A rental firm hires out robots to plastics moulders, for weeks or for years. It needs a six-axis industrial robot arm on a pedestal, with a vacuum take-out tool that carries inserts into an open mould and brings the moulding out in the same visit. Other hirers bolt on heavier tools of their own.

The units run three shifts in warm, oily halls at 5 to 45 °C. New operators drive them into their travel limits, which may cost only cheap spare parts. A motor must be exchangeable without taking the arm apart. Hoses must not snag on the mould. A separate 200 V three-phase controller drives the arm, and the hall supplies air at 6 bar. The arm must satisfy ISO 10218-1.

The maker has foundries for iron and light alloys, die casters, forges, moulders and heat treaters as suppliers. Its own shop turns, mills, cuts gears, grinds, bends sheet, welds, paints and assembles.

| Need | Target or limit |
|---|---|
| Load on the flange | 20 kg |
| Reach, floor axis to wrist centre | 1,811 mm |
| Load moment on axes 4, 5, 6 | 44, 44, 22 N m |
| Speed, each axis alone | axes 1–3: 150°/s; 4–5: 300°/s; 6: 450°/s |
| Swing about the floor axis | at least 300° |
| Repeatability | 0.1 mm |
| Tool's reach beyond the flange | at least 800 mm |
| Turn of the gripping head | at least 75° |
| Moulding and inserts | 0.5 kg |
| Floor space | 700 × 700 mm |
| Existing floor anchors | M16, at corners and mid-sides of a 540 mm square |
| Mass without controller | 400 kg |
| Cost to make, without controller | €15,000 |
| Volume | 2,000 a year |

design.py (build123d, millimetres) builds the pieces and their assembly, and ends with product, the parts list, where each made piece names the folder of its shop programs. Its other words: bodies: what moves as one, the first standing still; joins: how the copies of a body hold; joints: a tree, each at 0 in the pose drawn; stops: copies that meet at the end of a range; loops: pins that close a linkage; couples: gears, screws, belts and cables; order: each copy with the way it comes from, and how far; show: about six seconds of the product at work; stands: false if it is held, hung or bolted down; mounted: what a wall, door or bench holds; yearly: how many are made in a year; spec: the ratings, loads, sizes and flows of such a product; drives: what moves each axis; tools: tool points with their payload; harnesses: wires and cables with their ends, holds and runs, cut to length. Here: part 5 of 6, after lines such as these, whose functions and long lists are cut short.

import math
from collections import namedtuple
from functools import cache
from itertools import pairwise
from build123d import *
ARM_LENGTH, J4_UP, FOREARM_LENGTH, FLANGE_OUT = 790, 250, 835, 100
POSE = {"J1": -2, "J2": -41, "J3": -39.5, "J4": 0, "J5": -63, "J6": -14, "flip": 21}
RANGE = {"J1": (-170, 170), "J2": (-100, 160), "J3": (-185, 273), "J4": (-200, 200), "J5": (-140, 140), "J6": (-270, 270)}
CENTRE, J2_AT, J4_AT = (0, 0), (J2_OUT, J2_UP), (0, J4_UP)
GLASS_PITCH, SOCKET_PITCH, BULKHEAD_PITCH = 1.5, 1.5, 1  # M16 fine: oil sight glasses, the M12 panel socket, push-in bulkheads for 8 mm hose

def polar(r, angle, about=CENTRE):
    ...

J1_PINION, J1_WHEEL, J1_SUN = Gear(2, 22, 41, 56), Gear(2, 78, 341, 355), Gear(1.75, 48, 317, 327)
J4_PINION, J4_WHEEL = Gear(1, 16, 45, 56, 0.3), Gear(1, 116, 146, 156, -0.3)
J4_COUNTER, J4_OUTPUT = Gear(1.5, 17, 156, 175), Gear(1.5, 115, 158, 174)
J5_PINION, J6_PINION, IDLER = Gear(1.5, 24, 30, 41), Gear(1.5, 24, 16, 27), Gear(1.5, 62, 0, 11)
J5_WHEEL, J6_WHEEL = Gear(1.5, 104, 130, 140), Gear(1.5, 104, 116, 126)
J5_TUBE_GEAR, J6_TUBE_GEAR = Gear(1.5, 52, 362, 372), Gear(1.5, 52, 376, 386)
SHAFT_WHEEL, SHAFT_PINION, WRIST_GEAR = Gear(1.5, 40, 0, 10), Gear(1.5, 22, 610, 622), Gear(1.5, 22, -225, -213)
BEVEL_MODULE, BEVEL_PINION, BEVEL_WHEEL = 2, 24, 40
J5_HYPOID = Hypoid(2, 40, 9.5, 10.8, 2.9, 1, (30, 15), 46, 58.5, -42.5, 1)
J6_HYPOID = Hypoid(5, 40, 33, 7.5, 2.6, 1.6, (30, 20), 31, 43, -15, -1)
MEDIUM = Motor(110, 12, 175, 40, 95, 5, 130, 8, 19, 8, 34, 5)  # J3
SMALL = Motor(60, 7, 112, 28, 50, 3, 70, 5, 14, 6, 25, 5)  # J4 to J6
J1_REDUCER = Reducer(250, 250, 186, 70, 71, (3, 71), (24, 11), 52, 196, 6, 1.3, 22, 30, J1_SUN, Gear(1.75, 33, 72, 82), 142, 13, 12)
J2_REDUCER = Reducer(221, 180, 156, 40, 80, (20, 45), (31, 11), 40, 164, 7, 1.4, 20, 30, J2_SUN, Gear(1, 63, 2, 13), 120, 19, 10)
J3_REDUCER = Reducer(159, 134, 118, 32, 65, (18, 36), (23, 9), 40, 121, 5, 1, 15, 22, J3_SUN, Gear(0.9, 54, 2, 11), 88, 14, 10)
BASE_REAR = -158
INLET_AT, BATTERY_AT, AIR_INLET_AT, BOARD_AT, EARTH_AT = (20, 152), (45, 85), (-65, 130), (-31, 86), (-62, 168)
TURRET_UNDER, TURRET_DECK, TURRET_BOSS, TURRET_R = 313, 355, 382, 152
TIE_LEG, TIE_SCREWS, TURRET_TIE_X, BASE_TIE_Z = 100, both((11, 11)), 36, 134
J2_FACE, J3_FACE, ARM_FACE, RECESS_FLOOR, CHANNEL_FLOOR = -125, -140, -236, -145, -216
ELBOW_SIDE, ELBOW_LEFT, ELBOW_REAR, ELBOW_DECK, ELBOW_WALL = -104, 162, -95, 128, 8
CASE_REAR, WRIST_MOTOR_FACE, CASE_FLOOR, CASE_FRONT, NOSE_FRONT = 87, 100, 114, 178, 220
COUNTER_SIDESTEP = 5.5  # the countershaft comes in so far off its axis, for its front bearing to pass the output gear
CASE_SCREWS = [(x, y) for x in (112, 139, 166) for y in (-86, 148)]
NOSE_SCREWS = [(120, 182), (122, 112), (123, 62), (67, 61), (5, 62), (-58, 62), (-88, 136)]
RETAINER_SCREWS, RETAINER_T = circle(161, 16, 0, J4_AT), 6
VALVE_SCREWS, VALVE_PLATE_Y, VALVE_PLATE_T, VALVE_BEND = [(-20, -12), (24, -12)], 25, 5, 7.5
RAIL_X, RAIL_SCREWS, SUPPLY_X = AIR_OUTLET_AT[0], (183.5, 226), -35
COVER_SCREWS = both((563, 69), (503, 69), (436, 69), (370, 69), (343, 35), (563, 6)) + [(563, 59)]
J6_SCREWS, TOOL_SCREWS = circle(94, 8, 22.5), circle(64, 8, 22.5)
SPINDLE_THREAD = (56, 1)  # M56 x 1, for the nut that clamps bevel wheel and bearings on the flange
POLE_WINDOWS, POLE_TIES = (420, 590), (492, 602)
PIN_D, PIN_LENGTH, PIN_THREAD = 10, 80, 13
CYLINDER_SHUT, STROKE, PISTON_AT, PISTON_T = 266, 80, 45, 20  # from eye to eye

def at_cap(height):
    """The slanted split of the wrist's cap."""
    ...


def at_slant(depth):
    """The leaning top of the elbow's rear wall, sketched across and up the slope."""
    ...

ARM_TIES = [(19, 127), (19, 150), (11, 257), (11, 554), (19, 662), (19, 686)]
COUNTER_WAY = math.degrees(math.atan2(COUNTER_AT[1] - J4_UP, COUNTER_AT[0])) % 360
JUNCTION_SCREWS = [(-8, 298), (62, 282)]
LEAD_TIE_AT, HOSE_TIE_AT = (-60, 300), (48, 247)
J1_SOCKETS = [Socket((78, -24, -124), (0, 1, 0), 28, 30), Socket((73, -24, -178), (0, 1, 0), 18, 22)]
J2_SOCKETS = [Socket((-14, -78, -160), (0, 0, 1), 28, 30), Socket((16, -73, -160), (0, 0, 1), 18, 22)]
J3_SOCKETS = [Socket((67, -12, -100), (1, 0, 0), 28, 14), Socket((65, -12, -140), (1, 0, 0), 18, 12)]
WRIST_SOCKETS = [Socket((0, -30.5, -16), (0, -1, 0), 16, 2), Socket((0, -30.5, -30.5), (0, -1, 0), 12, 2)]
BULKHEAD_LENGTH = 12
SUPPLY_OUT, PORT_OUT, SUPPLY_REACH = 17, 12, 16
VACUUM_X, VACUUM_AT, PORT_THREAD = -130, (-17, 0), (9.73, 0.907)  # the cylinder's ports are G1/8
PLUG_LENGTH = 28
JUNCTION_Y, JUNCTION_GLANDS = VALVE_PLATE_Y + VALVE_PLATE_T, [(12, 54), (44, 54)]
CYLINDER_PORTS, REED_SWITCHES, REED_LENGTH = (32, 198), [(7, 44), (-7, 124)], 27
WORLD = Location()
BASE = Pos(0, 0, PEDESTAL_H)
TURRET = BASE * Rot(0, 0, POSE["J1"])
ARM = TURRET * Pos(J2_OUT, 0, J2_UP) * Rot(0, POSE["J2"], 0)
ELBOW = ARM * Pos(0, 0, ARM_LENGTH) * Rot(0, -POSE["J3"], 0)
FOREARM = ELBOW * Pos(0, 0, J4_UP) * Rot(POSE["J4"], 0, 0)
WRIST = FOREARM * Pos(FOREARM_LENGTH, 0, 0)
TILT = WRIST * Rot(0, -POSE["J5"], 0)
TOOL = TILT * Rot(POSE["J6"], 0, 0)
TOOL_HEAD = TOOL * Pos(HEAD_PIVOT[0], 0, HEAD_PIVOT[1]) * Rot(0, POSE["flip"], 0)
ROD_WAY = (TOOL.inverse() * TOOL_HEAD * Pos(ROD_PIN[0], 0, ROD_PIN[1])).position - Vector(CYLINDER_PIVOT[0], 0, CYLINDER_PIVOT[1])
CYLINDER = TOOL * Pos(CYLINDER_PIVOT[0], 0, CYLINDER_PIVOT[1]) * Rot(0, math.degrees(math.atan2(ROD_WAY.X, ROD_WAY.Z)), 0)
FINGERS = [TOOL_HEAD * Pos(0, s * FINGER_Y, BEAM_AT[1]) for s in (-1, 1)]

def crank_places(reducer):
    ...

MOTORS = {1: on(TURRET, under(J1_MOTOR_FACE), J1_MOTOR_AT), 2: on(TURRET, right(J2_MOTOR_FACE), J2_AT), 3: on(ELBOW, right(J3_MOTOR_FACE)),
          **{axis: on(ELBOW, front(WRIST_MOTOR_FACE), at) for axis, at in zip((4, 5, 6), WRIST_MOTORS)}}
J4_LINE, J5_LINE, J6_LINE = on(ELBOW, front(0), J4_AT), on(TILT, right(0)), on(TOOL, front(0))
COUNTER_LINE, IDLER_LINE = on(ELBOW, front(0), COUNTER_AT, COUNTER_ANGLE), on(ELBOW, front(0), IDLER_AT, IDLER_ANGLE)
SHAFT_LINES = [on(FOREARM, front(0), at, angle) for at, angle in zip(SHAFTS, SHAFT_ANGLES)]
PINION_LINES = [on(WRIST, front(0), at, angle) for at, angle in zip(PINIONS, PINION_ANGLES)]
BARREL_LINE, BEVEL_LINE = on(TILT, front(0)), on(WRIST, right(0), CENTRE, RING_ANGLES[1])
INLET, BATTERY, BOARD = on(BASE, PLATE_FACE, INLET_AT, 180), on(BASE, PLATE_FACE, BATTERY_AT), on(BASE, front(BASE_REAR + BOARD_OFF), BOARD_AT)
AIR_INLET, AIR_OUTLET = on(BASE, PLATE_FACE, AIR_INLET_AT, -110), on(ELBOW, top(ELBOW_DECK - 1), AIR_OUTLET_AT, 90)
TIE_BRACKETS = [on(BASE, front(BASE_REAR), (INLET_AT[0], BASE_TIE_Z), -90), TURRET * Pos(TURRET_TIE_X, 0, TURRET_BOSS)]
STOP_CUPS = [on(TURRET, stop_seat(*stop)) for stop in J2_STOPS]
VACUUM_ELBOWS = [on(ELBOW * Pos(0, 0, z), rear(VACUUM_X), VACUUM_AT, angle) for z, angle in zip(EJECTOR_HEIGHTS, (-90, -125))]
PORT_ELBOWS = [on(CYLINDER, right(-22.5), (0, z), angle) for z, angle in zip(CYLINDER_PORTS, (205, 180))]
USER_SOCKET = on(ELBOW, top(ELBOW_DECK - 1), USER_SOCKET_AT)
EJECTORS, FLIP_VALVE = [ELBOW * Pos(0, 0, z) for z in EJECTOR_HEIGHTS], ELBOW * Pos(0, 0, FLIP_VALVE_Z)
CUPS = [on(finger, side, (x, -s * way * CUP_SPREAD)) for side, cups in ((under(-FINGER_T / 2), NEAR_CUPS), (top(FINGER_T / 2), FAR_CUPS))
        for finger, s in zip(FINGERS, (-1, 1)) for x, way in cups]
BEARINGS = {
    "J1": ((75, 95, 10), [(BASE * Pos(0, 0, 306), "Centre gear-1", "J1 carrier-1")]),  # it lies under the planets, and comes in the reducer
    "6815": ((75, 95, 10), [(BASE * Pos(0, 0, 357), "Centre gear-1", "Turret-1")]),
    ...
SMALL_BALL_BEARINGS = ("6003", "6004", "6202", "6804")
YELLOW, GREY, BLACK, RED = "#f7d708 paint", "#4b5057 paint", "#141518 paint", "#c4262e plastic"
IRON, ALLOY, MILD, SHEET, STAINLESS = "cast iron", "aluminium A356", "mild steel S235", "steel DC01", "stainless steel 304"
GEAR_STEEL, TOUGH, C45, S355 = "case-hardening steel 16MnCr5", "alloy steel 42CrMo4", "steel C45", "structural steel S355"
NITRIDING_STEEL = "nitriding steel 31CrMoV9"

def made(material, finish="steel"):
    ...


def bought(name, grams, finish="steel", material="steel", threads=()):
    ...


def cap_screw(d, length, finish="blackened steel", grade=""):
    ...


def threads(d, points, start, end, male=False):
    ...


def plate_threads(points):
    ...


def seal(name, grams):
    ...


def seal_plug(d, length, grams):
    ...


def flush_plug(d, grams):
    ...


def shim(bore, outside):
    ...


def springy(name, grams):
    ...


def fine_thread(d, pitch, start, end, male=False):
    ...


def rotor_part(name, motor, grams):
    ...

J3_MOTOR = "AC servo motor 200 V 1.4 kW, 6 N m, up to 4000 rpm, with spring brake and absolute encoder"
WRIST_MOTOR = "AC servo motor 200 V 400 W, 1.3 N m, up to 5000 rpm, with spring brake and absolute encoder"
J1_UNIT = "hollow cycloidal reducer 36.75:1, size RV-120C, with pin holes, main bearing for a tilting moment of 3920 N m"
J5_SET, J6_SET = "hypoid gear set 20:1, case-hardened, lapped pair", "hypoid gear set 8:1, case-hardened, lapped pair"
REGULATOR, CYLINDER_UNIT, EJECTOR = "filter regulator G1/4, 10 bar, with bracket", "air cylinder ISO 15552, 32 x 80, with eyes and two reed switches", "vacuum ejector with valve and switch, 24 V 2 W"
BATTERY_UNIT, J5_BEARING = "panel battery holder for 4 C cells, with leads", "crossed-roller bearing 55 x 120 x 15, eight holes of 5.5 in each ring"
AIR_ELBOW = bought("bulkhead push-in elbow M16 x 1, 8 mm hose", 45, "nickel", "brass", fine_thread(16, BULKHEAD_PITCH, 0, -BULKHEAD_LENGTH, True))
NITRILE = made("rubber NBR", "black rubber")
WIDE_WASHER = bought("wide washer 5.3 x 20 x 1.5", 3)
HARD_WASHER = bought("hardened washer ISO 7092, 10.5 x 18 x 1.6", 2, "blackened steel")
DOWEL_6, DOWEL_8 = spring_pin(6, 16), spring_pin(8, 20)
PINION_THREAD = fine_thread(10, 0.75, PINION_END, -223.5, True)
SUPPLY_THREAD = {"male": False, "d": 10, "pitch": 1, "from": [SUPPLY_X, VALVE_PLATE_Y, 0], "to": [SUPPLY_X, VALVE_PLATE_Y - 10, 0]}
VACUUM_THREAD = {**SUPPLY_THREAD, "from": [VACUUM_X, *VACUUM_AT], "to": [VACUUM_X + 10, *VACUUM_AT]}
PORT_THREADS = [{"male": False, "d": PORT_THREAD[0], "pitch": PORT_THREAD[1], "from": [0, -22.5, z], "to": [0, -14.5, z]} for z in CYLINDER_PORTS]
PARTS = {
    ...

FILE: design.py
    "J3 stator": (bought(J3_MOTOR, 6400, BLACK), ["elbow"]),
    "J3 rotor": (rotor_part(J3_MOTOR, MEDIUM, 2000), ["J3 rotor"]),
    "J3 brake": (bought(J3_MOTOR, 1250, "copper"), ["elbow"]),
    "J3 encoder": (bought(J3_MOTOR, 350, RED, "PBT-GF30"), ["elbow"]),
    "J3 motor seal": (seal("O-ring 98 x 2", 1), ["elbow"]),
    "J3 motor screw": (cap_screw(8, 22), ["elbow"] * 4),
    "J3 input gear": (made(GEAR_STEEL), ["J3 rotor"]),
    "J3 draw screw": (cap_screw(5, 55), ["J3 rotor"]),
    "Motor cover": (made(SHEET, YELLOW), ["elbow"]),
    "Motor cover screw": (cap_screw(5, 10), ["elbow"] * 8),
    "Motor hatch": (made(SHEET, YELLOW), ["elbow"]),
    "Hatch screw": (cap_screw(5, 8), ["elbow"] * 4),
    "Air outlet": (AIR_ELBOW, ["elbow"]),
    "User socket": (bought("M12 panel socket with M16 x 1.5 barrel, 12 contacts, 30 V 1.5 A, with leads", 25, "nickel", "brass", fine_thread(16, SOCKET_PITCH, 0, -10, True)), ["elbow"]),
    "Gear case": (made(ALLOY, YELLOW), ["elbow"]),
    "Gear case washer": (HARD_WASHER, ["elbow"] * len(CASE_SCREWS)),
    "Gear case screw": (cap_screw(10, 70), ["elbow"] * len(CASE_SCREWS)),
    "Gear case dowel": (DOWEL_8, ["elbow"] * 2),
    "Rear guard": (made("aluminium 5052-H32", BLACK), ["elbow"]),
    "Guard screw": (cap_screw(5, 12), ["elbow"] * 4),
    "Pipe bush": (made("acetal (POM)", "black plastic"), ["elbow"]),
    "Gear case seal": (seal("oil seal 60 x 72 x 7", 14), ["elbow"]),
    "Snap ring": (springy("snap ring (circlip) SW 60", 5), ["J6 tube"]),
    "Bore ring": (springy("snap ring (circlip) for bores SB 78", 10), ["elbow"]),
    "Wrist stator": (bought(WRIST_MOTOR, 1100, BLACK), ["elbow"] * 3),
    "Wrist rotor": (rotor_part(WRIST_MOTOR, SMALL, 350), ["J4 rotor", "J5 rotor", "J6 rotor"]),
    "Wrist brake": (bought(WRIST_MOTOR, 280, "copper"), ["elbow"] * 3),
    "Wrist encoder": (bought(WRIST_MOTOR, 70, RED, "PBT-GF30"), ["elbow"] * 3),
    "Wrist motor seal": (seal("O-ring 53 x 1.5", 1), ["elbow"] * 3),
    "Wrist motor washer": ({"bought": "ISO7089 M5", "finish": "blackened steel"}, ["elbow"] * 12),
    "Wrist motor screw": (cap_screw(5, 16), ["elbow"] * 12),
    "J4 pinion": (made(GEAR_STEEL), ["J4 rotor"]),
    "J4 draw screw": (cap_screw(5, 40), ["J4 rotor"]),
    "J5 pinion": (made(GEAR_STEEL), ["J5 rotor"]),
    "J6 pinion": (made(GEAR_STEEL), ["J6 rotor"]),
    "Wrist draw screw": (cap_screw(5, 25), ["J5 rotor", "J6 rotor"]),
    "J4 countershaft": (made(NITRIDING_STEEL), ["countershaft"]),
    "Countershaft key": (bought("key DIN 6885 A 6 x 6 x 14", 4), ["countershaft"]),
    "J4 wheel": (made(GEAR_STEEL), ["countershaft"]),
    "J4 wave washer": (springy("wave washer 25 x 31 x 0.4, 3 high when free", 1), ["elbow"]),
    "Idler stud": (made(TOUGH), ["elbow"]),
    "Idler": (made(NITRIDING_STEEL), ["J5 idler", "J6 idler"]),
    "Idler spacer": (bought("support ring DIN 988, 15 x 21 x 3", 4), ["elbow"]),
    "Idler washer": (WIDE_WASHER, ["elbow"]),
    "Idler screw": (cap_screw(5, 12), ["elbow"]),
    "J5 transfer gear": (made(GEAR_STEEL), ["J5 tube"]),
    "J6 transfer gear": (made(NITRIDING_STEEL), ["J6 tube"]),
    "J5 tube": (made(GEAR_STEEL), ["J5 tube"]),
    "J6 tube": (made(GEAR_STEEL), ["J6 tube"]),
    "Needle bearing": (bought("drawn-cup needle roller bearing HK6020", 130), ["J5 tube"]),
    "J6 tube seal": (seal("oil seal 60 x 68 x 4", 6), ["J5 tube"]),
    "Guide pipe seal": (seal("oil seal 52 x 62 x 7", 11), ["J6 tube"]),
    "J5 tube seal": (seal("oil seal 75 x 90 x 6", 20), ["forearm"]),
    "Gear nose": (made(ALLOY, YELLOW), ["elbow"]),
    "Nose dowel": (DOWEL_6, ["elbow"] * 2),
    "Nose screw": (cap_screw(5, 20), ["elbow"] * len(NOSE_SCREWS)),
    "Nose tie screw": (cap_screw(5, 75), ["elbow"] * 6),
    "Sight glass": (bought("oil sight glass M16 x 1.5", 14, "brass", "brass", fine_thread(16, GLASS_PITCH, 0, -7, True)), ["elbow", "forearm"]),
    "J4 seal": (seal("oil seal 130 x 145 x 7", 45), ["elbow"]),
    "J4 retainer": (made(S355), ["elbow"]),
    "Retainer screw": (cap_screw(5, 16), ["elbow"] * len(RETAINER_SCREWS)),
    "J4 output gear": (made(NITRIDING_STEEL), ["forearm"]),
    "Forearm": (made(ALLOY, YELLOW), ["forearm"]),
    "Forearm screw": (cap_screw(6, 45), ["forearm"] * 8),
    "J4 sleeve": (made(GEAR_STEEL), ["forearm"]),
    "Grease plug": (flush_plug(8, 2), ["forearm"] * 2),
    "Guide pipe": (made(STAINLESS, "stainless steel"), ["forearm"]),
    "Bearing bridge": (made("aluminium 6061-T6", "aluminium"), ["forearm"]),
    "Bridge screw": (cap_screw(8, 60), ["forearm"] * 2),
    "Bridge dowel": (DOWEL_6, ["forearm"] * 2),
    "Drive shaft": (made(NITRIDING_STEEL), ["J5 shaft", "J6 shaft"]),
    "Shaft key": (bought("key DIN 6885 A 4 x 4 x 16", 2), ["J5 shaft", "J6 shaft"]),
    "Shaft seal": (seal("oil seal 17 x 28 x 7", 6), ["forearm"] * 2),
    "Shaft wheel": (made(NITRIDING_STEEL), ["J5 shaft", "J6 shaft"]),
    "Forearm cover": (made(ALLOY, YELLOW), ["forearm"]),
    "Forearm cover screw": (cap_screw(4, 12), ["forearm"] * len(COVER_SCREWS)),
    "Cover gasket": (NITRILE, ["forearm"]),
    "Cap gasket": (NITRILE, ["forearm"]),
    "Hose clip": (bought("P-clip for 36 mm, 12 wide", 4, "black plastic", "PA6"), ["forearm"]),
    "Clip screw": (cap_screw(4, 10), ["forearm"]),
    "Wrist body": (made(ALLOY, YELLOW), ["forearm"]),
    "Wrist dowel": (DOWEL_8, ["forearm"] * 2),
    "Wrist screw": (cap_screw(8, 40), ["forearm"] * 2),
    "Wrist outer screw": (cap_screw(6, 75), ["forearm"] * 2),
    "J5 hypoid pinion": (bought(J5_SET, 410, threads=PINION_THREAD), ["J5 hypoid"]),
    "J6 hypoid pinion": (bought(J6_SET, 420, threads=PINION_THREAD), ["J6 hypoid"]),
    "Wrist key": (bought("key DIN 6885 A 4 x 4 x 14", 2), ["J5 hypoid", "J6 hypoid"]),
    "Wrist gear": (made(NITRIDING_STEEL), ["J5 hypoid", "J6 hypoid"]),
    "Pinion nut": (bought("lock nut KM0, M10 x 0.75", 4, threads=fine_thread(10, 0.75, 0, 4)), ["J5 hypoid", "J6 hypoid"]),
    "Pinion needle bearing": (bought("drawn-cup needle roller bearing HK2216", 24), ["forearm"] * 2),
    "Pinion retainer": (made(S355), ["forearm"]),
    "Pinion retainer screw": (cap_screw(5, 16), ["forearm"] * 4),
    "J5 bearing outer": (bought(J5_BEARING, 700), ["forearm"]),
    "J5 bearing inner": (bought(J5_BEARING, 300), ["tilt"]),
    "J5 bearing screw": (cap_screw(5, 16), ["forearm"] * 8),
    "J5 seal": (seal("oil seal 80 x 95 x 6", 22), ["forearm"]),
    "J5 ring shim": (made(STAINLESS, "stainless steel"), ["tilt"]),
    "J5 hypoid ring": (bought(J5_SET, 600), ["tilt"]),
    "J5 ring screw": (cap_screw(5, 30), ["tilt"] * 8),
    "Wrist cap": (made(ALLOY, YELLOW), ["forearm"]),
    "Cap screw": (cap_screw(4, 10), ["forearm"] * 6),
    "Oil plug": (seal_plug(6, 6, 5), ["forearm", "tilt", "elbow"]),
    "Tilt housing": (made(ALLOY, YELLOW), ["tilt"]),
    "J5 sleeve": (made(GEAR_STEEL), ["tilt"]),
    "Bevel cartridge": (made(C45), ["tilt"]),
    "Bevel pinion": (made(GEAR_STEEL), ["bevel shaft"]),
    "Bevel pinion shim": (shim(20, 26), ["bevel shaft"]),
    "Bevel spacer": (made(C45), ["bevel shaft"]),
    "J6 ring shim": (shim(16, 26), ["bevel shaft"]),
    "Bevel key": (bought("key DIN 6885 B 5 x 5 x 11", 2), ["bevel shaft"] * 2),
    "J6 hypoid ring": (bought(J6_SET, 275), ["bevel shaft"]),
    "Bevel washer": (WIDE_WASHER, ["bevel shaft"]),
    "Bevel screw": (cap_screw(5, 12), ["bevel shaft"]),
    "J6 bearing housing": (made(C45, "blackened steel"), ["tilt"]),
    "J6 housing seal": (seal("O-ring 82 x 1.5", 0.6), ["tilt"]),
    "J6 housing screw": (cap_screw(3, 20), ["tilt"] * 8),
    "J6 seal": (seal("oil seal 72 x 84 x 7", 16), ["tilt"]),
    "Bevel wheel": (made(GEAR_STEEL), ["flange"]),
    "Flange": ({**made(TOUGH, "blackened steel"), "threads": fine_thread(*SPINDLE_THREAD, 15.5, 23, True)}, ["flange"]),

    "Spindle spacer": (made(C45), ["flange"]),
    "Bevel wheel shim": (shim(57, 65), ["flange"]),
    "Spindle key": (bought("key DIN 6885 A 3 x 3 x 22", 1.5), ["flange"]),
    "Spindle nut": ({**made(C45), "threads": fine_thread(*SPINDLE_THREAD, 16.5, 22.5)}, ["flange"]),
    "Flange seal": (seal("oil seal 54 x 62 x 4", 5), ["tilt"]),
    "Hose bush": (bought("push-in tube end bush for a 50 mm bore, with a rounded mouth", 13, "black plastic", "PA6"), ["flange"]),
    "Pole flange": (made(STAINLESS, "stainless steel"), ["flange"]),
    "Tool dowel": ({"bought": "ISO2338 4x12"}, ["flange"]),
    "Tool screw": (cap_screw(4, 12, "stainless steel"), ["flange"] * 8),
    "Pole": (made(STAINLESS, "stainless steel"), ["flange"]),
    "Pole collar": (made(STAINLESS, "stainless steel"), ["flange"]),
    "Cylinder yoke": (made(STAINLESS, "stainless steel"), ["flange"]),
    "Pivot yoke": (made(STAINLESS, "stainless steel"), ["flange"]),
    "Cylinder barrel": (bought(CYLINDER_UNIT, 620, "aluminium", "aluminium", PORT_THREADS), ["barrel"]),
    "Piston rod": (bought(CYLINDER_UNIT, 260, "chrome"), ["rod"]),
    "Reed switch": (bought(CYLINDER_UNIT, 3, "black plastic", "PA6"), ["barrel"] * 2),
    "Port elbow": (bought("push-in swivel elbow G1/8 with sealing ring, 4 mm hose", 11, "nickel", "brass", fine_thread(*PORT_THREAD, 0, -7, True)), ["barrel"] * 2),
    "Pivot bush": (bought("flanged polymer plain bearing 10 x 12 x 5, flange 18 x 1, dry-running", 0.5, "dark grey plastic", "PA6-GF30"), ["flange"] * 2),
    "Pivot bolt": (bought("shoulder screw ISO 7379, 10 x 80, M8, ground", 62, "zinc steel", threads=threads(8, [CENTRE], -PIN_LENGTH, -PIN_LENGTH - PIN_THREAD, True)), ["flange", "head", "head"]),
    "Pivot nut": ({"bought": "ISO7040 M8"}, ["flange", "head", "head"]),
    "Pin spacer": (made(STAINLESS, "stainless steel"), ["flange", "flange", "head", "head"]),
    "Head beam": (made(STAINLESS, "stainless steel"), ["head"]),
    "Head ear": (made(STAINLESS, "stainless steel"), ["head"]),
    "Clamped ear": (made(STAINLESS, "stainless steel"), ["head"]),
    "Finger": (made(STAINLESS, "stainless steel"), ["head"] * 2),
    "Cup holder": (bought("suction cup holder M5 with side ports for 6 mm hose", 9, "#26282a paint", "aluminium", threads(5, [CENTRE], 0, -5, True)), ["head"] * 12),
    "Cup": (bought("suction cup 40", 6, "#e9ee1c rubber", "TPU"), ["head"] * 12),
    "Puck": (made("acetal (POM)", "white plastic"), ["head"] * 2),
    "Puck washer": (bought("wide washer ISO 7093, 5.3 x 15 x 1.2", 1.5), ["head"] * 2),
    "Puck screw": (cap_screw(5, 25, "stainless steel"), ["head"] * 2),
    "Long sensor": (bought("light sensor 24 V with amplifier, on its bracket", 70, "#c9c7bd plastic", "PBT-GF30"), ["head"]),
    "Short sensor": (bought("light sensor 24 V, on its bracket", 45, "#c9c7bd plastic", "PBT-GF30"), ["head"]),
    "Sensor screw": (cap_screw(4, 6, "stainless steel"), ["head"] * 4),
    "Valve plate": (made("aluminium 5052-H32", "aluminium"), ["elbow"]),
    "Valve plate screw": (cap_screw(6, 16), ["elbow"] * 2),
    "Ejector": (bought(EJECTOR, 380, "black plastic", "PA6-GF30", [{"male": True, "d": 12, "pitch": 1, "from": [18, -19, 0], "to": [24, -19, 0]}, SUPPLY_THREAD, VACUUM_THREAD]), ["elbow"] * 2),
    "Ejector panel": (bought(EJECTOR, 10, "#9db3a8 plastic", "PC"), ["elbow"] * 2),
    "Ejector screw": (cap_screw(4, 60, "zinc steel"), ["elbow"] * 4),
    "Valve plug": (bought("M12 plug, 4 contacts", 14, "#4fae6a plastic", "PA6", [{**threads(12, [CENTRE], -5, 0)[0], "pitch": 1}]), ["elbow"] * 2),
    "Flip valve": (bought("5/2 solenoid valve 24 V 1 W", 120, "#2a2c30 paint", "aluminium", [SUPPLY_THREAD]), ["elbow"]),
    "Valve screw": (cap_screw(4, 35, "zinc steel"), ["elbow"] * 2),
    "Junction box": (bought("junction box with brass inserts, terminals, two glands and four M8 sockets", 180, "#9a9da6 plastic", "PC", plate_threads(JUNCTION_SCREWS)), ["elbow"]),
    "Supply rail": (bought("air manifold, push-in, one 8 mm and three 6 mm ports, 10 bar", 110, "aluminium", "aluminium", plate_threads([(RAIL_X, z) for z in RAIL_SCREWS])), ["elbow"]),
    "Supply elbow": (bought("push-in swivel elbow M10 x 1 with sealing ring, 6 mm hose", 14, "nickel", "brass", fine_thread(10, 1, 0, -7, True)), ["elbow"] * 5),
    "Rail screw": (cap_screw(4, 12, "zinc steel"), ["elbow"] * 2),
    "Junction screw": (cap_screw(4, 12, "zinc steel"), ["elbow"] * 2),
}


def body_of(copy):
    name, number = copy.rsplit("-", 1)
    return PARTS[name][1][int(number) - 1]


def copies(*names):
    """A piece's name stands for all its copies."""
    return [copy for name in names for copy in ([f"{name}-{k + 1}" for k in range(len(PARTS[name][1]))] if name in PARTS else [name])]


for number, (size, placed) in BEARINGS.items():
    kind = {"J1": J1_UNIT, "7202": "angular-contact ball bearing 7202 B, matched for preload", "71812": "angular-contact ball bearing 71812",
            "6812": "ball bearing 6812 C3", "RB12016": "crossed-roller bearing RB12016"}.get(number, f"ball bearing {number}")
    for ring, column, share in (("inner", 1, 0.4), ("outer", 2, 0.6)):
        grams = round(share * 0.0046 * (size[1] ** 2 - size[0] ** 2) * size[2])
        PARTS[f"Bearing {number} {ring}"] = ({"bought": f"BEARING {number}"} if number in SMALL_BALL_BEARINGS else bought(kind, grams), [body_of(copy[column]) for copy in placed])

PIECES = {name: part if "bought" in part else {"folder": name.lower().replace(" ", "_"), **part} for name, (part, _) in PARTS.items()}
BODIES = {}
for copy in copies(*PARTS):
    BODIES.setdefault(body_of(copy), []).append(copy)


# ================================================================ joins
def joined(how, *pairs):
    """Joins copy to copy, each of several copies to one, or two pieces' copies in turn."""
    return [[a, b, how] for first, second in pairs for a, b in zip(copies(first), copies(second) * len(copies(first)))]


# These rings slide into place. On the centre gear and the countershaft, a wave washer holds both bearings against their shoulders; the others are clamped or held by a snap ring.
SLIDING_RINGS = copies("Bearing 6815 outer", "Bearing J1 inner", "Bearing 6002 outer", "Bearing 7202 outer", "Bearing RB12016 inner", "Bearing 6812 inner")
# Screws and ring nuts are set with thread locker. It also seals the eight of the J5 bearing, whose holes go through the wrist's wall
JOINS = [
    *joined("weld", ("Right column", "Foot plate"), ("Left column", "Foot plate"), ("Left column", "Right column"), ("Right column", "Top plate"), ("Left column", "Top plate"),
            ("Pole", "Pole flange"), ("Pole collar", "Pole"), ("Cylinder yoke", "Pole collar"), ("Pivot yoke", "Pole"), ("Head ear", "Head beam"), ("Clamped ear", "Head beam"), ("Finger", "Head beam")),
    *joined("press", ("J4 wheel", "J4 countershaft"), ("Idler stud", "Gear case"), ("J5 transfer gear", "J5 tube"), ("J6 transfer gear", "J6 tube"),
            ("Wrist gear-1", "J5 hypoid pinion"), ("Wrist gear-2", "J6 hypoid pinion"), ("Bevel cartridge", "Tilt housing"), ("Bevel wheel", "Flange"),
            ("Nose dowel", "Gear case"), ("Tool dowel", "Flange"), ("Needle bearing", "J5 tube"), ("Window cap", "Lower arm"), ("Cup", "Cup holder"),
            ("J1 dowel", "Base"), ("J3 case dowel", "Elbow housing"), ("Pivot bush", "Pivot yoke"), ("Hose bush", "Flange"),
            ("J2 dowel", "J2 carrier"), ("J3 dowel", "Lower arm"), ("Gear case dowel", "Elbow housing"), ("Bridge dowel", "Forearm"), ("Wrist dowel", "Forearm"),
            ("J4 sleeve", "Forearm"), ("J5 sleeve", "Tilt housing"), ("Pinion needle bearing", "Wrist body"),
            ("Pipe seal", "Turret"), ("Gear case seal", "Gear case"), ("J4 seal", "Gear nose"), ("J5 seal", "Wrist body"), ("J6 seal", "J6 bearing housing"),
            ("J5 tube seal", "Forearm"), ("J6 tube seal", "J5 tube"), ("Guide pipe seal", "J6 tube"), ("Shaft seal", "Forearm"), ("Flange seal", "Tilt housing")),
    *joined("press", *[(f"Bearing {number} {ring}-{k}", seat) for number, (_, placed) in BEARINGS.items()
                       for k, (_, *seats) in enumerate(placed, 1) for ring, seat in zip(("inner", "outer"), seats)
                       if f"Bearing {number} {ring}-{k}" not in SLIDING_RINGS]),
    *joined("press", ("Regulator knob", "Filter regulator")),
    *joined("glue", ("Guide pipe", "Forearm"), ("Hood curtain", "Cable hood"), ("Drive shaft", "Shaft wheel")),  # each shaft is keyed, and set with retaining compound
    *joined("rests", ("Spare cup", "Foot plate")),
]


# ================================================================ motion
X, Y, Z = Vector(1, 0, 0), Vector(0, 1, 0), Vector(0, 0, 1)


def point(frame, x=0, y=0, z=0):
    return [round(c, 4) for c in (frame * Pos(x, y, z)).position]


def way(frame, direction):
    return [round(c, 7) for c in (frame * Pos(Vector(direction).normalized())).position - frame.position]


def hinge(name, on_body, moves, frame, axis=Z):
    joint = {"name": name, "type": "hinge", "on": on_body, "moves": moves, "at": point(frame), "axis": way(frame, axis)}
    return {**joint, "range": [end - POSE[name] for end in RANGE[name]]} if name in RANGE else joint


def spindle(body, on_body, frame):
    return hinge(body, on_body, body, frame)


def geared(follower, teeth, driver, driver_teeth, drive=None, sense=-1, **words):
    return {"follows": body_of(follower), "drive": drive or body_of(driver), "ratio": sense * driver_teeth / teeth, "between": [follower, driver], **words}


REDUCERS = {"J1": J1_REDUCER, "J2": J2_REDUCER, "J3": J3_REDUCER}
ROD_IN = CYLINDER_SHUT - ROD_WAY.length
JOINTS = [
    hinge("J1", "frame", "turret", TURRET * Pos(0, 0, TURRET_UNDER)),
    hinge("J2", "turret", "lower arm", ARM * Pos(0, J2_FACE, 0), Y),
    hinge("J3", "lower arm", "elbow", ELBOW * Pos(0, ELBOW_SIDE, 0), -Y),
    hinge("J4", "elbow", "forearm", FOREARM * Pos(NOSE_FRONT, 0, 0), X),
    hinge("J5", "forearm", "tilt", WRIST, -Y),
    hinge("J6", "tilt", "flange", TOOL * Pos(FLANGE_OUT, 0, 0), X),
    hinge("flip", "flange", "head", TOOL_HEAD, Y),
    hinge("barrel", "flange", "barrel", CYLINDER, Y),
    {**hinge("stroke", "barrel", "rod", CYLINDER), "type": "slide", "range": [ROD_IN, ROD_IN + STROKE]},
    spindle("centre gear", "turret", TURRET),
    spindle("J1 rotor", "turret", MOTORS[1]),
    spindle("J2 rotor", "turret", MOTORS[2]),
    *[spindle(f"J{axis} rotor", "elbow", MOTORS[axis]) for axis in (3, 4, 5, 6)],
    spindle("countershaft", "elbow", COUNTER_LINE),
    spindle("bevel shaft", "tilt", BEVEL_LINE),
]
COUPLES = []
for name, reducer in REDUCERS.items():
    for k, place in enumerate(crank_places(reducer), 1):
        JOINTS.append(spindle(f"{name} crank {k}", body_of(f"{name} carrier-1"), place))
        output = f"{name} carrier-1" if name == "J2" else f"{name} case-1"
        COUPLES.append(geared(f"{name} crank-{k}", 1, output, reducer.pins, name, 1 if name == "J1" else -1, unit=True))
    for disc, side in ((f"{name} first disc", 1), (f"{name} second disc", -1)):
        JOINTS.append(spindle(disc, f"{name} crank 1", crank_places(reducer)[0] * Pos(side * reducer.throw, 0, reducer.discs[0])))
        COUPLES.append(geared(f"{disc}-1", 1, f"{name} crank-1", 1, unit=True))
    # the sun turns on the case's link, and the planets ride on the carrier
    sun = "Centre gear-1" if name == "J1" else f"{name} input gear-1"
    COUPLES.append(geared(sun, 1, f"{name} crank-1", reducer.planet.teeth / reducer.sun.teeth + 1 / reducer.pins, sense=-1 if name == "J1" else 1, planet=True))
COUPLES += [
    geared("J1 pinion-1", J1_PINION.teeth, "Centre gear-1", J1_WHEEL.teeth, sense=1),
    geared("J4 countershaft-1", J4_COUNTER.teeth, "J4 output gear-1", J4_OUTPUT.teeth, "J4"),
    geared("J4 pinion-1", J4_PINION.teeth, "J4 wheel-1", J4_WHEEL.teeth),
    geared("J5 hypoid pinion-1", J5_HYPOID.starts, "J5 hypoid ring-1", J5_HYPOID.teeth, "J5"),
    geared("Bevel pinion-1", BEVEL_PINION, "Bevel wheel-1", BEVEL_WHEEL, "J6"),
    geared("J6 hypoid pinion-1", J6_HYPOID.starts, "J6 hypoid ring-1", J6_HYPOID.teeth),
]
for k, name in enumerate(("J5", "J6"), 1):
    JOINTS += [spindle(f"{name} hypoid", "forearm", PINION_LINES[k - 1]), spindle(f"{name} shaft", "forearm", SHAFT_LINES[k - 1]),
               spindle(f"{name} tube", "forearm", J4_LINE), spindle(f"{name} idler", "elbow", IDLER_LINE)]
    COUPLES += [geared(f"Drive shaft-{k}", SHAFT_PINION.teeth, f"Wrist gear-{k}", WRIST_GEAR.teeth), geared(f"{name} tube-1", J5_TUBE_GEAR.teeth, f"Shaft wheel-{k}", SHAFT_WHEEL.teeth),
                geared(f"Idler-{k}", IDLER.teeth, f"{name} transfer gear-1", J5_WHEEL.teeth), geared(f"{name} pinion-1", J5_PINION.teeth, f"Idler-{k}", IDLER.teeth)]

# Each axis's motor: stator, rotor, brake, encoder; its seal, its pinion and the pinion's screw.
SERVOS = {
    1: ["J1 stator-1", "Main rotor-1", "Main brake-1", "Main encoder-1", "Main motor seal-1", "J1 pinion-1", "J1 draw screw-1"],
    2: ["J2 stator-1", "Main rotor-2", "Main brake-2", "Main encoder-2", "Main motor seal-2", "J2 input gear-1", "J2 draw screw-1"],
    3: ["J3 stator-1", "J3 rotor-1", "J3 brake-1", "J3 encoder-1", "J3 motor seal-1", "J3 input gear-1", "J3 draw screw-1"],
    **{axis: [*(f"Wrist {part}-{axis - 3}" for part in ("stator", "rotor", "brake", "encoder", "motor seal")), f"J{axis} pinion-1", draw]
       for axis, draw in ((4, "J4 draw screw-1"), (5, "Wrist draw screw-1"), (6, "Wrist draw screw-2"))},
}
# Ratios 130, 121, 121, 49, 67 and 44 to 1. Rated torque is the lesser of motor and reducer; the peak is the reducer's start-stop torque, or the amplifier's limit in the wrist.
# The wrist may be loaded with 44, 44 and 22 N m. J6's motor turns with J4 as well as with J5
RATINGS = {1: (980, 2450, 195), 2: (1225, 3000, 175), 3: (412, 1029, 180), 4: (57, 150, 360), 5: (64, 150, 360), 6: (44, 80, 550)}  # N m rated and peak, degrees a second
DRIVES = [{"joint": f"J{axis}", "by": SERVOS[axis][:2], "rated": rated, "peak": peak, "speed": speed, "brake": True, **({"with": f"J{axis - 1}"} if axis > 4 else {})}
          for axis, (rated, peak, speed) in RATINGS.items()]
DRIVES.append({"joint": "stroke", "by": ["Cylinder barrel-1", "Piston rod-1"], "rated": 410, "peak": 480, "speed": 200})


# ================================================================ order of assembly
def put(frame, direction, travel, *names):
    """One step for each name; what stands in a list goes in together."""
    return [{"put": copies(*name) if isinstance(name, list) else copies(name), "from": way(frame, direction), "travel": travel} for name in names]


def led_in(names, frame, *moves):
    return {"put": names, "path": [[move.length * c for c in way(frame, move)] for move in moves]}


def screwed_in(k, pair):
    """A hypoid pinion slides through its needle bearing, and winds itself into its ring."""
    return [{**led_in([f"@hypoid {k}"], WRIST, -30 * X, -170 * X), "lead": -pair.side * pair.lead, "at": point(PINION_LINES[k - 1])}]


def group(name, first, *steps):
    return [{"group": name, "steps": [{"put": copies(*first) if isinstance(first, list) else copies(first)}, *sum(steps, [])]}]


def bearing(number, k=1):
    return [f"Bearing {number} inner-{k}", f"Bearing {number} outer-{k}"]


def reducer_parts(name):
    return [f"{name} {part}" for part in ("carrier", "case", "crank", "first disc", "second disc")]


def servo(axis):
    return group(f"J{axis} motor", SERVOS[axis][:4], put(MOTORS[axis], Z, 100, *SERVOS[axis][4:]))


ORDER = sum([
    [{"put": ["Foot plate-1"]}],
    put(WORLD, Z, 60, "Right column", "Left column", "Top plate", "Spare cup", "Base", "Base washer", "Base bolt"),
    put(WORLD, Y, 30, "Drain plug"),
    put(WORLD, -X, 100, ["Filter regulator", "Regulator knob"], "Air valve", "Air unit screw"),
    group("connector panel", "Connector plate",
          put(WORLD, -X, 70, ["Inlet housing", "Inlet insert"], "Inlet screw", "Battery box", "Cell", "Battery lid", "Battery screw", "Air inlet"),
          put(WORLD, X, 60, "Earth screw", "Board pillar", "Encoder board", "Board screw", "Tie bracket-1", copies("Tie bracket screw")[:2])),
    # J1
    group("centre gear", "Centre gear", put(WORLD, Z, 30, bearing("6815"))),
    put(WORLD, Z, 200, "Pipe flange seal", "Cable pipe", "Pipe screw", "J1 dowel", "J1 face seal", reducer_parts("J1") + bearing("J1"), "J1 carrier screw", "J1 case seal", "@centre gear", "J1 wave washer"),
    group("turret", "Turret", put(TURRET, -Z, 80, "Pipe seal", "Stop dog", "Dog screw")),
    servo(1),
    put(TURRET, Z, 150, "@turret", copies("J1 case screw")[2:], "Eye bolt", "Seal plug-1", "Tie bracket-2", copies("Tie bracket screw")[2:], "@J1 motor", copies("Main motor screw")[:4]),
    [led_in(copies("J1 case screw")[:2], TURRET, 60 * Z, -60 * Y)],
    put(TURRET, -Y, 40, "Seal plug-2", "Cable tray", "Tray screw"),
    # J2
    group("J2 reducer", reducer_parts("J2"), put(TURRET, Y, 20, "J2 case seal")),
    *[put(cup, Z, 50, f"J2 stop cup-{k}", f"J2 stop screw-{k}") for k, cup in enumerate(STOP_CUPS, 1)],
    put(TURRET, -Y, 120, "@J2 reducer", "J2 case screw"),
    put(TURRET, -Y, 120, "J2 dowel", "J2 face seal", "Lower arm", "J2 arm washer", "J2 arm screw", copies("Seal plug")[2:6]),
    put(ARM, Y, 15, "Window cap"),
    servo(2),
    put(TURRET, Y, 260, "Seal plug-9", "@J2 motor", copies("Main motor screw")[4:]),
    # J3
    servo(3),
    group("elbow", "Elbow housing", put(ELBOW, -Y, 30, "J3 case dowel"), put(ELBOW, -Z, 20, "Oil plug-3")),
    put(ELBOW, Y, 260, "J3 dowel", "J3 face seal", reducer_parts("J3"), "J3 carrier screw", "J3 case seal", "@elbow"),
    put(ELBOW, Y, 70, "J3 case washer", "J3 case screw"),
    put(ELBOW, Y, 260, "@J3 motor", "J3 motor screw"),
    # forearm
    group("tubes", "J5 tube", put(FOREARM, -X, 90, "J5 tube seal", bearing("6814", 2)), put(FOREARM, X, 280, "J6 tube seal", "Needle bearing", "J6 tube", "Guide pipe seal")),
    group("bridge", "Bearing bridge", put(FOREARM, -X, 50, bearing("6804"), bearing("6804", 2), "Shaft wheel-2", "Shaft wheel-1")),
    *[group(f"drive shaft {k}", f"Drive shaft-{k}", put(FOREARM, -X, 250, bearing("6003", k)), put(SHAFT_LINES[k - 1], X, 20, f"Shaft key-{k}")) for k in (1, 2)],
    group("nose", "Gear nose", put(ELBOW, -X, 40, bearing("RB12016"), "J4 retainer", "Retainer screw"), put(ELBOW, X, 40, "J4 seal", "Sight glass-1", copies("Seal plug")[6:8])),
    group("countershaft", "J4 countershaft", put(COUNTER_LINE, X, 20, "Countershaft key"), put(ELBOW, -X, 60, "J4 wheel", bearing("6002")), put(ELBOW, X, 20, bearing("6002", 2))),
    group("forearm", "Forearm",  # while the transfer gears are pressed on, an anvil in the open bay backs the tubes
          put(FOREARM, -X, 220, "J4 sleeve", "@tubes"),
          put(FOREARM, -X, 160, "@nose", "J4 output gear", "Forearm screw", bearing("6814")),
          [led_in(["@countershaft"], ELBOW, -11 * X, Vector(0, *polar(COUNTER_SIDESTEP, COUNTER_WAY)), -150 * X)],
          put(FOREARM, -X, 160, "J5 transfer gear", "J6 transfer gear"),
          put(FOREARM, -Y, 100, "Bridge dowel", "@bridge", "Bridge screw"),
          put(FOREARM, X, 280, "Wrist dowel", "Shaft seal", "@drive shaft 1", "@drive shaft 2"),
          put(FOREARM, -Z, 20, "Grease plug")),
    # the gearbox is closed on the bench: nothing is pressed, and without their motors the idlers turn freely into mesh
    *[group(f"idler {k}", f"Idler-{k}", put(ELBOW, -X, 20, bearing("6202", k))) for k in (1, 2)],
    group("upper arm", "Gear case",
          put(ELBOW, X, 100, bearing("6812"), "Bore ring", "J4 wave washer", "Nose dowel", "Idler stud", "@idler 2", "Idler spacer", "@idler 1", "Idler washer", "Idler screw", "@forearm", "Nose screw"),
          put(ELBOW, -X, 110, "Nose tie screw", "Snap ring", "Gear case seal"),
          put(ELBOW, -X, 500, "Guide pipe"),
          put(ELBOW, -X, 30, "Pipe bush", "Rear guard", "Guard screw")),  # the bush centres the pipe while its glue sets
    put(ELBOW, Z, 130, "Gear case dowel", "@upper arm"),
    put(ELBOW, -Z, 230, "Gear case washer", "Gear case screw"),
    servo(4), servo(5), servo(6),
    put(ELBOW, -X, 280, "@J4 motor", "@J5 motor", "@J6 motor", "Wrist motor washer", "Wrist motor screw"),  # through the hatch, as in service
    # wrist
    group("bevel shaft", "Bevel cartridge", put(TILT, -Y, 30, bearing("6004", 2)), put(TILT, Y, 60, "Bevel spacer", bearing("6004"), "Bevel pinion shim", "Bevel pinion"),
          put(BEVEL_LINE, Z, 30, "J6 ring shim", "Bevel key")),
    group("spindle", "J6 bearing housing", put(TILT, -X, 30, bearing("71812")), put(TILT, X, 100, "Spindle spacer", bearing("71812", 2), "J6 seal", "Flange"),
          put(TILT, -X, 60, "Bevel wheel shim"), put(J6_LINE, X, 20, "Spindle key"), put(TILT, -X, 60, "Bevel wheel", "Spindle nut", "Hose bush", "J6 housing seal")),
    group("tilt", "Tilt housing", put(TILT, X, 80, "Flange seal"), put(TILT, -Y, 60, "J5 sleeve", "@bevel shaft"), put(TILT, X, 80, "@spindle", "J6 housing screw", "Oil plug-2")),
    *[group(f"hypoid {k}", f"J{k + 4} hypoid pinion", put(WRIST, -X, 60, bearing("7202", 2 * k - 1), bearing("7202", 2 * k)), put(PINION_LINES[k - 1], X, 20, f"Wrist key-{k}")) for k in (1, 2)],
    group("wrist", "Wrist body",
          put(WRIST, -X, 140, "Pinion needle bearing"),
          put(WRIST, -Y, 80, "J5 seal", ["J5 bearing outer", "J5 bearing inner"], "J5 bearing screw"),
          put(WRIST, Y, 80, "@tilt"),
          put(WRIST, -Y, 80, "J5 ring shim", "J5 hypoid ring", "J5 ring screw", "J6 hypoid ring", "Bevel washer", "Bevel screw"),
          screwed_in(1, J5_HYPOID), screwed_in(2, J6_HYPOID),
          put(WRIST, -X, 40, "Pinion retainer", "Pinion retainer screw", "Wrist gear", "Pinion nut"),
          put(WRIST, at_cap(0).z_dir, 50, "Cap gasket", "Wrist cap", "Cap screw", "Sight glass-2", "Oil plug-1")),
    put(WRIST, X, 60, "@wrist", "Wrist screw"),
    put(FOREARM, -Y, 50, "Cover gasket"),
    put(FOREARM, -X, 85, "Wrist outer screw"),
    put(FOREARM, -Y, 50, "Forearm cover", "Forearm cover screw"),
    put(FOREARM, Y, 60, "Hose clip", "Clip screw"),
    # fittings; the harness is laid after the user socket, then the covers go on
    put(ELBOW, -Y, 30, "Stop washer", "Stop screw", "Elbow clamp", "Clamp screw"),
    put(ELBOW, Z, 40, "Air outlet", "User socket"),
    put(WORLD, -X, 100, "@connector panel", "Plate screw"),
    group("hood", "Cable hood", put(TURRET, Y, 90, "Hood curtain")),
    put(TURRET, Z, 200, "@hood"),
    put(TURRET, -X, 20, "Hood screw"),
    put(ARM, -Y, 60, "Arm cover", "Arm cover screw"),
    put(ELBOW, -Z, 150, "Motor cover"),
    put(ELBOW, Y, 20, copies("Motor cover screw")[:4]), put(ELBOW, -X, 20, copies("Motor cover screw")[4:6]), put(ELBOW, X, 20, copies("Motor cover screw")[6:]),
    put(ELBOW, -X, 40, "Motor hatch", copies("Hatch screw")[:2]),
    put(ELBOW, -at_slant(0).z_dir, 20, copies("Hatch screw")[2:]),
    # valve bank and tool
    group("valve plate", "Valve plate", put(ELBOW, Y, 30, "Junction box", "Supply rail"), put(ELBOW, -Y, 30, "Junction screw", "Rail screw")),
    put(ELBOW, Z, 40, "@valve plate", "Valve plate screw"),
    put(ELBOW, -Y, 80, ["Ejector-1", "Ejector panel-1"], ["Ejector-2", "Ejector panel-2"], "Ejector screw", "Flip valve", "Valve screw"),
    put(ELBOW, Y, 30, copies("Supply elbow")[:3]), put(ELBOW, -X, 30, copies("Supply elbow")[3:]),
    put(ELBOW, X, 15, "Valve plug"),
    group("pole", "Pole flange", put(TOOL, X, 400, "Pole", "Pole collar", "Cylinder yoke", "Pivot yoke")),
    put(TOOL, X, 40, "Tool dowel", "@pole"),
    [led_in([f"Tool screw-{k}"], TOOL, 30 * X, Vector(0, y, z) * 3) for k, (y, z) in enumerate(TOOL_SCREWS, 1)],
    group("head", "Head beam", put(TOOL_HEAD, -Y, 100, "Head ear"), put(TOOL_HEAD, Y, 100, "Clamped ear"), put(TOOL_HEAD, X, 30, "Finger"),
          put(TOOL_HEAD, -Z, 50, "Long sensor", copies("Sensor screw")[:2], "Puck", "Puck washer", "Puck screw", copies("Cup holder")[:6], copies("Cup")[:6]),
          put(TOOL_HEAD, Z, 50, "Short sensor", copies("Sensor screw")[2:], copies("Cup holder")[6:], copies("Cup")[6:])),
    put(TOOL, -Y, 20, "Pivot bush-1"), put(TOOL, Y, 20, "Pivot bush-2"),
    put(TOOL_HEAD, X, 60, "@head"),
    put(TOOL, -Z, 60, ["Cylinder barrel", "Piston rod", "Reed switch"], "Pin spacer"),
    put(TOOL, -Y, 110, "Port elbow", "Pivot bolt"),
    put(TOOL, Y, 30, "Pivot nut"),
], [])


# ================================================================ wiring
# The controller, with its six servo amplifiers, brake relays and the stop circuit that cuts them, stands in its own cabinet; its cable plugs into the inlet.
#   200 V three-phase, one amplifier a motor: J1 and J2 10 A, J3 6 A, J4 to J6 2.6 A, three cores and an earth each
#   24 V for the brakes, 0.9 A each in J1 to J3, 0.3 A in the wrist: two more cores to each power plug
#   5 V, 0.15 A an encoder, and one serial pair each: inlet, encoder board, one screened cable each
#   screens: a drain wire at both ends of each cable, from the encoder's case to the board, thence to the earthed plate and through the inlet to the controller
#   6 V from four cells, which keeps the encoders' turn count: battery box, encoder board, the same cables
#   24 V, 1 A, four outputs and six inputs: user cores, junction box; out to two ejectors and the flip valve, in from two vacuum switches, two part sensors and two reed switches
#   air, 6 bar: filter regulator, soft-start valve, hose through the arm, supply rail, a hose to each valve
# The cores lie loose, without jackets, so that they bear the twist of J1.
def end(on_copy, by, frame, at, out, **words):
    return {"on": on_copy, "by": by, "at": point(frame, *at), "out": way(frame, out), **words}


def tie(on_copy, frame, at, along, **words):
    return {"tie": on_copy, **fork(frame, at, along), **words}


def fork(frame, at, along):
    return {"at": point(frame, *at), "along": way(frame, along)}


def via(frame, *points):
    return [point(frame, *p) for p in points]


def cable(kind, d, start, stop, cores=()):
    return {"kind": kind, "d": d, "from": start, "to": stop, **({"cores": [[net, str(a), str(b), colour, amps] for net, a, b, colour, amps in cores]} if cores else {})}


def lead(name, kind, d, start, stop, length, points=(), **words):
    """One hose or ready-made cable from end to end."""
    return {"name": name, "ends": {"a": start, "b": stop}, "runs": [["a", length, *points, "b"]], "cables": [{**cable(kind, d, "a", "b"), **words}]}


# axis: sockets, power plug, encoder plug, mm2 of a motor core, motor amps, brake amps
MOTOR_WIRING = {1: (J1_SOCKETS, "M23 6", "M12 8", 2.5, 10, 0.9), 2: (J2_SOCKETS, "M23 6", "M12 8", 2.5, 10, 0.9), 3: (J3_SOCKETS, "M23 6", "M12 8", 1.5, 6, 0.9),
                **{axis: (WRIST_SOCKETS, "Mini-Fit 2x3", "Micro-Fit 2x3", 0.5, 2.6, 0.3) for axis in (4, 5, 6)}}
POWER_PIN, BRAKE_PIN, ENCODER_PIN, USER_PIN, EARTH_PIN = 1, 25, 37, 54, 66  # the first of each kind in the inlet
ENCODER_PAIRS = [f"{line}{axis}" for axis in MOTOR_WIRING for line in ("RQ", "XRQ")]
ENCODER_CORES = {axis: [f"RQ{axis}", f"XRQ{axis}", "+5V", "0V", "+6V", "SCREEN"] for axis in MOTOR_WIRING}
# The board's plugs have 2, 16, 18 and 20 ways, so that none fits another's socket.
BOARD_NETS = {"J1": ["BAT", "0V"], "J2": ["+5V", "0V", *ENCODER_PAIRS, "SCREEN"],
              **{ref: [net for axis in axes for net in ENCODER_CORES[axis]] for ref, axes in (("J3", (1, 2, 3)), ("J4", (4, 5, 6)))}}
USER_NETS = ["+24V", "COM", *(f"RO{k}" for k in range(1, 5)), *(f"RI{k}" for k in range(1, 7))]
COLOURS = ["white", "brown", "green", "yellow", "grey", "pink", "blue", "red", "black", "violet", "grey-pink", "red-blue", "white-green", "brown-green"]  # DIN 47100
MOTOR_ENDS, MOTOR_WIRES, ENCODER_CABLES = {}, [], []
for axis, (sockets, power, encoder, size, amps, brake_amps) in MOTOR_WIRING.items():
    for name, by, socket in ((f"m{axis}", power, sockets[0]), (f"p{axis}", encoder, sockets[1])):
        MOTOR_ENDS[name] = end(SERVOS[axis][0], by, MOTORS[axis], socket.at, socket.out, keyed="by a marker sleeve and the branch's length", **({"row": way(MOTORS[axis], X)} if axis > 3 else {}))
    for k, (net, colour, load) in enumerate([(f"U{axis}", "red", amps), (f"V{axis}", "white", amps), (f"W{axis}", "black", amps), ("PE", "green-yellow", 0)]):
        MOTOR_WIRES.append([net, f"inlet.{POWER_PIN + 4 * (axis - 1) + k}", f"m{axis}.{k + 1}", f"{size} mm2 flex 600 V {colour}", load])
    for k, (net, colour) in enumerate([(f"BK{axis}", "brown"), (f"XBK{axis}", "blue")]):
        MOTOR_WIRES.append([net, f"inlet.{BRAKE_PIN + 2 * (axis - 1) + k}", f"m{axis}.{k + 5}", f"0.5 mm2 flex {colour}", brake_amps])
    ENCODER_CABLES.append(cable("3x2x0.14 twisted-pair screened torsion robot cable", 4.6, "arm encoders" if axis < 4 else "wrist encoders", f"p{axis}",
                                [(net, 6 * ((axis - 1) % 3) + k + 1, k + 1, *(("drain", 0) if net == "SCREEN" else (COLOURS[k], 0.15))) for k, net in enumerate(ENCODER_CORES[axis])]))


def user_wires(start, first, stop):
    return [[net, f"{start}.{first + k}", f"{stop}.{k + 1}", f"AWG24 flex {COLOURS[k]}", 1 if k < 2 else 0.2] for k, net in enumerate(USER_NETS)]


def user_plug(side, mate, **words):
    """One half of the plug pair between the harness and the user socket's leads; it is reached from below, beside the J3 motor."""
    return {"by": "Micro-Fit 2x6", "at": point(ELBOW, 75, 135, -25), "out": way(ELBOW, side * X), "row": way(ELBOW, Z), "body": "elbow", "mates": mate, **words}


CHANNEL_Y = -242
CHANNEL_TIES = dict(zip(("arm foot", "arm 2", "arm 3", "arm 4", "arm 5", "arm head"), (z for _, z in ARM_TIES)))
ARM_HARNESS = {
    "name": "Arm",
    "after": "User socket-1",
    "ends": {
        "inlet": end("Inlet housing-1", f"heavy-duty {EARTH_PIN}", INLET, (0, 0, -12), -Z, drawn="Inlet insert-1", amps=16),
        "earth": end("Earth screw-1", "ring M4", BASE, (BASE_REAR, *EARTH_AT), Y, row=list(X)),
        "cells": end("Battery box-1", "lead", BATTERY, (0, 0, -51), -Z, pitch=8),
        "air in": end("Air inlet-1", "fitting", AIR_INLET, (0, 0, -BULKHEAD_LENGTH), -Z),
        **{name: {"board": "Encoder board-1", "ref": ref} for name, ref in (("backup", "J1"), ("serial", "J2"), ("arm encoders", "J3"), ("wrist encoders", "J4"))},
        **MOTOR_ENDS,
        "user": user_plug(1, "User leads.plug"),
        "air out": end("Air outlet-1", "fitting", AIR_OUTLET, (0, 0, -BULKHEAD_LENGTH), -Z),
    },
    "holds": {
        "base": tie("Tie bracket-1", TIE_BRACKETS[0], (-15, 0, TIE_LEG - 10), Z, after="@connector panel"),
        "turret": tie("Tie bracket-2", TIE_BRACKETS[1], (-16, 0, TIE_LEG - 10), Z),
        "tray": tie("Cable tray-1", TURRET, (-78, -120, 382), (0, -0.88, -0.47)),
        **{name: tie("Arm cover-1", ARM, (0, CHANNEL_Y, z), Z) for name, z in CHANNEL_TIES.items()},  # tied to the cover before that is screwed down
        "elbow": tie("Elbow clamp-1", ELBOW, (222, -80, 106), Y),
        "fan": fork(ELBOW, (185, 36, -4), (-1, 0, -0.4)),
    },
    "runs": [
        ["inlet", 83, "base"],
        *[["base", length, name] for name, length in (("earth", 150), ("cells", 125), ("air in", 145), ("backup", 160), ("serial", 205), ("arm encoders", 150), ("wrist encoders", 130))],
        ["base", 760, *via(BASE, (20, 70, 140), (100, 50, 80), (55, -5, 35), (0, 0, 110), (4, 0, 235), (6, 0, 385)), "turret"],  # a loop lets it twist from the floor of the base up
        *[{"via": [start, length, name], "cover": "black sleeve"}
          for start, name, length in (("turret", "m1", 110), ("turret", "m2", 205), ("fan", "m3", 64))],
        *[{"via": ["fan", length, *via(ELBOW, (112, y, -22)), name], "cover": "black sleeve"} for name, length, y in (("m4", 175, 0), ("m5", 155, 40), ("m6", 175, 78))],  # under the beam
        *[["turret", length, name] for name, length in (("p1", 155), ("p2", 235))],
        {"via": ["turret", 285, *via(TURRET, (-15, -5, 520), (-58, -25, 475), (-62, -60, 425)), "tray"], "cover": "black sleeve"},
        {"via": ["tray", 645, *via(TURRET, (-53, -200, 339), (40, -275, 295), (139, -263, 423), (96, -262, 589)), "arm foot"], "cover": "grey conduit 29"},
        *[{"via": [a, length, b], "cover": "grey conduit 29" if a == "arm foot" else "grey sleeve"}
          for (a, b), length in zip(pairwise(CHANNEL_TIES), (23.1, 108, 298, 108.5, 24.1))],
        {"via": ["arm head", 590, *via(ARM, (-4, -266, 740)), *via(ELBOW, (26, -305, -10), (124, -276, 16), (246, -206, 79)), "elbow"], "cover": "grey sleeve"},
        {"via": ["elbow", 235, *via(ELBOW, (255, 10, 66)), "fan"], "cover": "grey sleeve"},
        ["fan", 105, "p3"],
        *[["fan", length, *via(ELBOW, (100, y, -30)), name] for name, length, y in (("p4", 205, -5), ("p5", 185, 48), ("p6", 200, 86))],
        {"via": ["fan", 165, "user"], "cover": "black sleeve"},
        ["fan", 305, *via(ELBOW, (110, 92, -14), (36, 128, 30)), "air out"],
    ],
    "wires": [*MOTOR_WIRES, *user_wires("inlet", USER_PIN, "user"), ["PE", f"inlet.{EARTH_PIN}", "earth.1", "2.5 mm2 green-yellow"],
              ["BAT", "cells.1", "backup.1", "AWG24 red", 0.01], ["0V", "cells.2", "backup.2", "AWG24 black", 0.01]],
    "cables": [
        *ENCODER_CABLES,
        cable("7x2x0.14 twisted-pair screened cable", 6.8, "inlet", "serial",
              [(net, ENCODER_PIN + k, k + 1, *(("drain", 0) if net == "SCREEN" else (COLOURS[k], 0.9 if k < 2 else 0.02))) for k, net in enumerate(BOARD_NETS["J2"])]),
        cable("PU hose 8x5", 8, "air in", "air out"),
    ],
}
USER_LEADS = {
    "name": "User leads",
    "after": "User socket-1",
    "ends": {"socket": end("User socket-1", "lead", USER_SOCKET, (0, 0, -10), -Z), "plug": user_plug(-1, "Arm.user", fitted_in_place=True)},
    "runs": [{"via": ["socket", 185, *via(ELBOW, (45, 128, 20)), "plug"], "cover": "black sleeve"}],
    "wires": user_wires("plug", 1, "socket"),
}
PLATE_TOP = 337  # of the junction box's glands
GLANDS = [end("Junction box-1", "lead", ELBOW, (*at, PLATE_TOP), Z) for at in JUNCTION_GLANDS]

VALVE_HARNESS = {
    "name": "Valves",
    "ends": {"box": GLANDS[1], "user": end("User socket-1", "M12 12", USER_SOCKET, (0, 0, 15), Z),
             **{f"ejector {k}": end(f"Ejector-{k}", "M12 4", place, (24 + PLUG_LENGTH, -19, 0), X, drawn=f"Valve plug-{k}", keyed="by the lead's length") for k, place in enumerate(EJECTORS, 1)}},
    "holds": {"plate": tie("Valve plate-1", ELBOW, (LEAD_TIE_AT[0], JUNCTION_Y + 6, LEAD_TIE_AT[1]), -Z)},
    "runs": [["box", 220, *via(ELBOW, (-10, 52, 398)), "plate"],
             ["plate", 260, *via(ELBOW, (-52, 85, 250), (20, 135, 245)), "user"],
             ["plate", 315, *via(ELBOW, (-100, 30, 275), (-70, -25, 280), (50, -19, 250)), "ejector 1"],
             ["plate", 375, *via(ELBOW, (-106, 30, 262), (-70, -36, 262), (55, -45, 222)), "ejector 2"]],
    "cables": [{**cable("sensor cable M12 12x0.14", 6, "box", "user"), "amps": 1}, *[{**cable("sensor cable M12 4x0.25", 4, "box", f"ejector {k}"), "amps": 0.2} for k in (1, 2)]],
}


def cup_port(k, toward):
    """The port of a cup holder that faces a place."""
    there = (CUPS[k].inverse() * toward).position
    out = Vector(there.X, there.Y).normalized()
    return end(f"Cup holder-{k + 1}", "fitting", CUPS[k], 7 * out + 7 * Z, out)


TOOL_HARNESS = {
    "name": "Tool",
    "after": "@head",
    "ends": {**{f"vacuum {k}": end(f"Supply elbow-{k + 3}", "fitting", place, (SUPPLY_REACH, 0, SUPPLY_OUT), X) for k, place in enumerate(VACUUM_ELBOWS, 1)},
             **{f"air {k}": end("Flip valve-1", "fitting", FLIP_VALVE, (-104, y, 0), -X) for k, y in ((1, 4), (2, 18))},
             **{f"port {k}": end(f"Port elbow-{k}", "fitting", place, (SUPPLY_REACH, 0, PORT_OUT), X, after="Pivot nut-1") for k, place in enumerate(PORT_ELBOWS, 1)},
             "cups 1": cup_port(0, TOOL_HEAD * Pos(130, -130)), "cups 2": cup_port(9, TOOL_HEAD * Pos(155, 40)),
             **{f"box {k}": end("Junction box-1", "M8 3", ELBOW, (-16, y, z), -X, keyed="by a marker sleeve", fitted_in_place=True) for k, (y, z) in enumerate(((66, 302), (66, 280), (48, 302), (48, 280)), 1)},
             **{f"reed {k}": end(f"Reed switch-{k}", "M5 3", CYLINDER, (x, -24, z + REED_LENGTH - 4), -Y, keyed="by the lead's length", after="Pivot nut-1") for k, (x, z) in enumerate(REED_SWITCHES, 1)},
             "sensor 1": end("Long sensor-1", "M5 3", FINGERS[0], (128, -40, 0), -X, keyed="by the lead's length"), "sensor 2": end("Short sensor-1", "lead", FINGERS[1], (190, -40, 0), -X)},
    "holds": {"valves": tie("Valve plate-1", ELBOW, (HOSE_TIE_AT[0], VALVE_PLATE_Y - 8, HOSE_TIE_AT[1]), (4, 0, -1)),
              "window": fork(TOOL, (POLE_WINDOWS[0] + 15, 0, 8), X),
              **{name: tie("Pole-1", TOOL, (x, 0, 9), X) for name, x in zip(("upper tie", "lower tie"), POLE_TIES)}},
    "runs": [["vacuum 1", 310, *via(ELBOW, (-145, -18, 290), (-60, -14, 330)), "valves"],
             ["vacuum 2", 375, *via(ELBOW, (-149, -42, 250), (-70, -20, 342)), "valves"],
             ["air 1", 250, *via(ELBOW, (-135, 0, 280), (-50, 4, 285)), "valves"],
             ["air 2", 285, *via(ELBOW, (-145, 14, 285), (-50, 14, 295)), "valves"],
             ["box 1", 290, *via(ELBOW, (-115, 40, 325), (-50, 8, 320)), "valves"],
             ["box 2", 310, *via(ELBOW, (-125, 40, 305), (-50, 8, 308)), "valves"],
             ["box 3", 250, *via(ELBOW, (-62, 42, 335), (-30, 8, 332)), "valves"],
             ["box 4", 290, *via(ELBOW, (-82, 50, 325), (-40, 8, 338)), "valves"],
             # nothing grips the bundle between valve plate and pole: all of this length takes up the twist of J4 and J6, and feeds J5's bend
             {"via": ["valves", 1470, *via(FOREARM, (100, 6, -6), (330, 0, 0), (594, -6, 0), (670, 35, 0), (735, 125, 10), (805, 75, 45)), *via(TOOL, (30, 0, 0), (130, 0, 0)), "window"],
              "cover": "grey sleeve"},
             ["window", 100, *via(TOOL, (460, -3, -16)), "port 1"],
             ["window", 57, "upper tie", 111, "lower tie"],
             ["lower tie", 180, *via(TOOL, (630, -3, -16)), "port 2"],
             ["window", 170, *via(TOOL, (468, 2, -16), (492, -30, -30)), "reed 1"],
             ["window", 230, *via(TOOL, (470, 4, -16), (500, -12, -28), (560, -36, -40)), "reed 2"],
             ["lower tie", 445, *via(TOOL, (715, -6, -2)), *via(TOOL_HEAD, (12, -8, -11), (40, -50, -12), (42, -122, -14), (90, -135, -20)), "cups 1"],
             ["lower tie", 365, *via(TOOL, (715, 6, -2)), *via(TOOL_HEAD, (12, 8, -11), (62, 16, -2), (130, 58, 8)), "cups 2"],
             ["lower tie", 380, *via(TOOL, (715, -6, 5)), *via(TOOL_HEAD, (12, -5, -4), (62, -10, -7), (88, -50, -26), (88, -112, -18)), "sensor 1"],
             ["lower tie", 365, *via(TOOL, (715, 0, 4)), *via(TOOL_HEAD, (12, 0, -9), (62, 6, -8), (130, 38, -6)), "sensor 2"]],
    "cables": [*[cable("PU hose 6x4 grey", 6, f"vacuum {k}", f"cups {k}") for k in (1, 2)], *[cable("PU hose 4x2.5 grey", 4, f"air {k}", f"port {k}") for k in (1, 2)],
               *[{**cable("sensor robot cable 3x0.14 grey", 3.5, f"box {k}", f"sensor {k}"), "amps": 0.1} for k in (1, 2)],
               *[{**cable("sensor robot cable 2x0.14 black", 2.5, f"box {k + 2}", f"reed {k}"), "amps": 0.02} for k in (1, 2)]],
}
CUP_LINKS = [(k, k + 1) for k in range(len(CUPS)) if k % 3 < 2]  # each side's cups hang in one chain
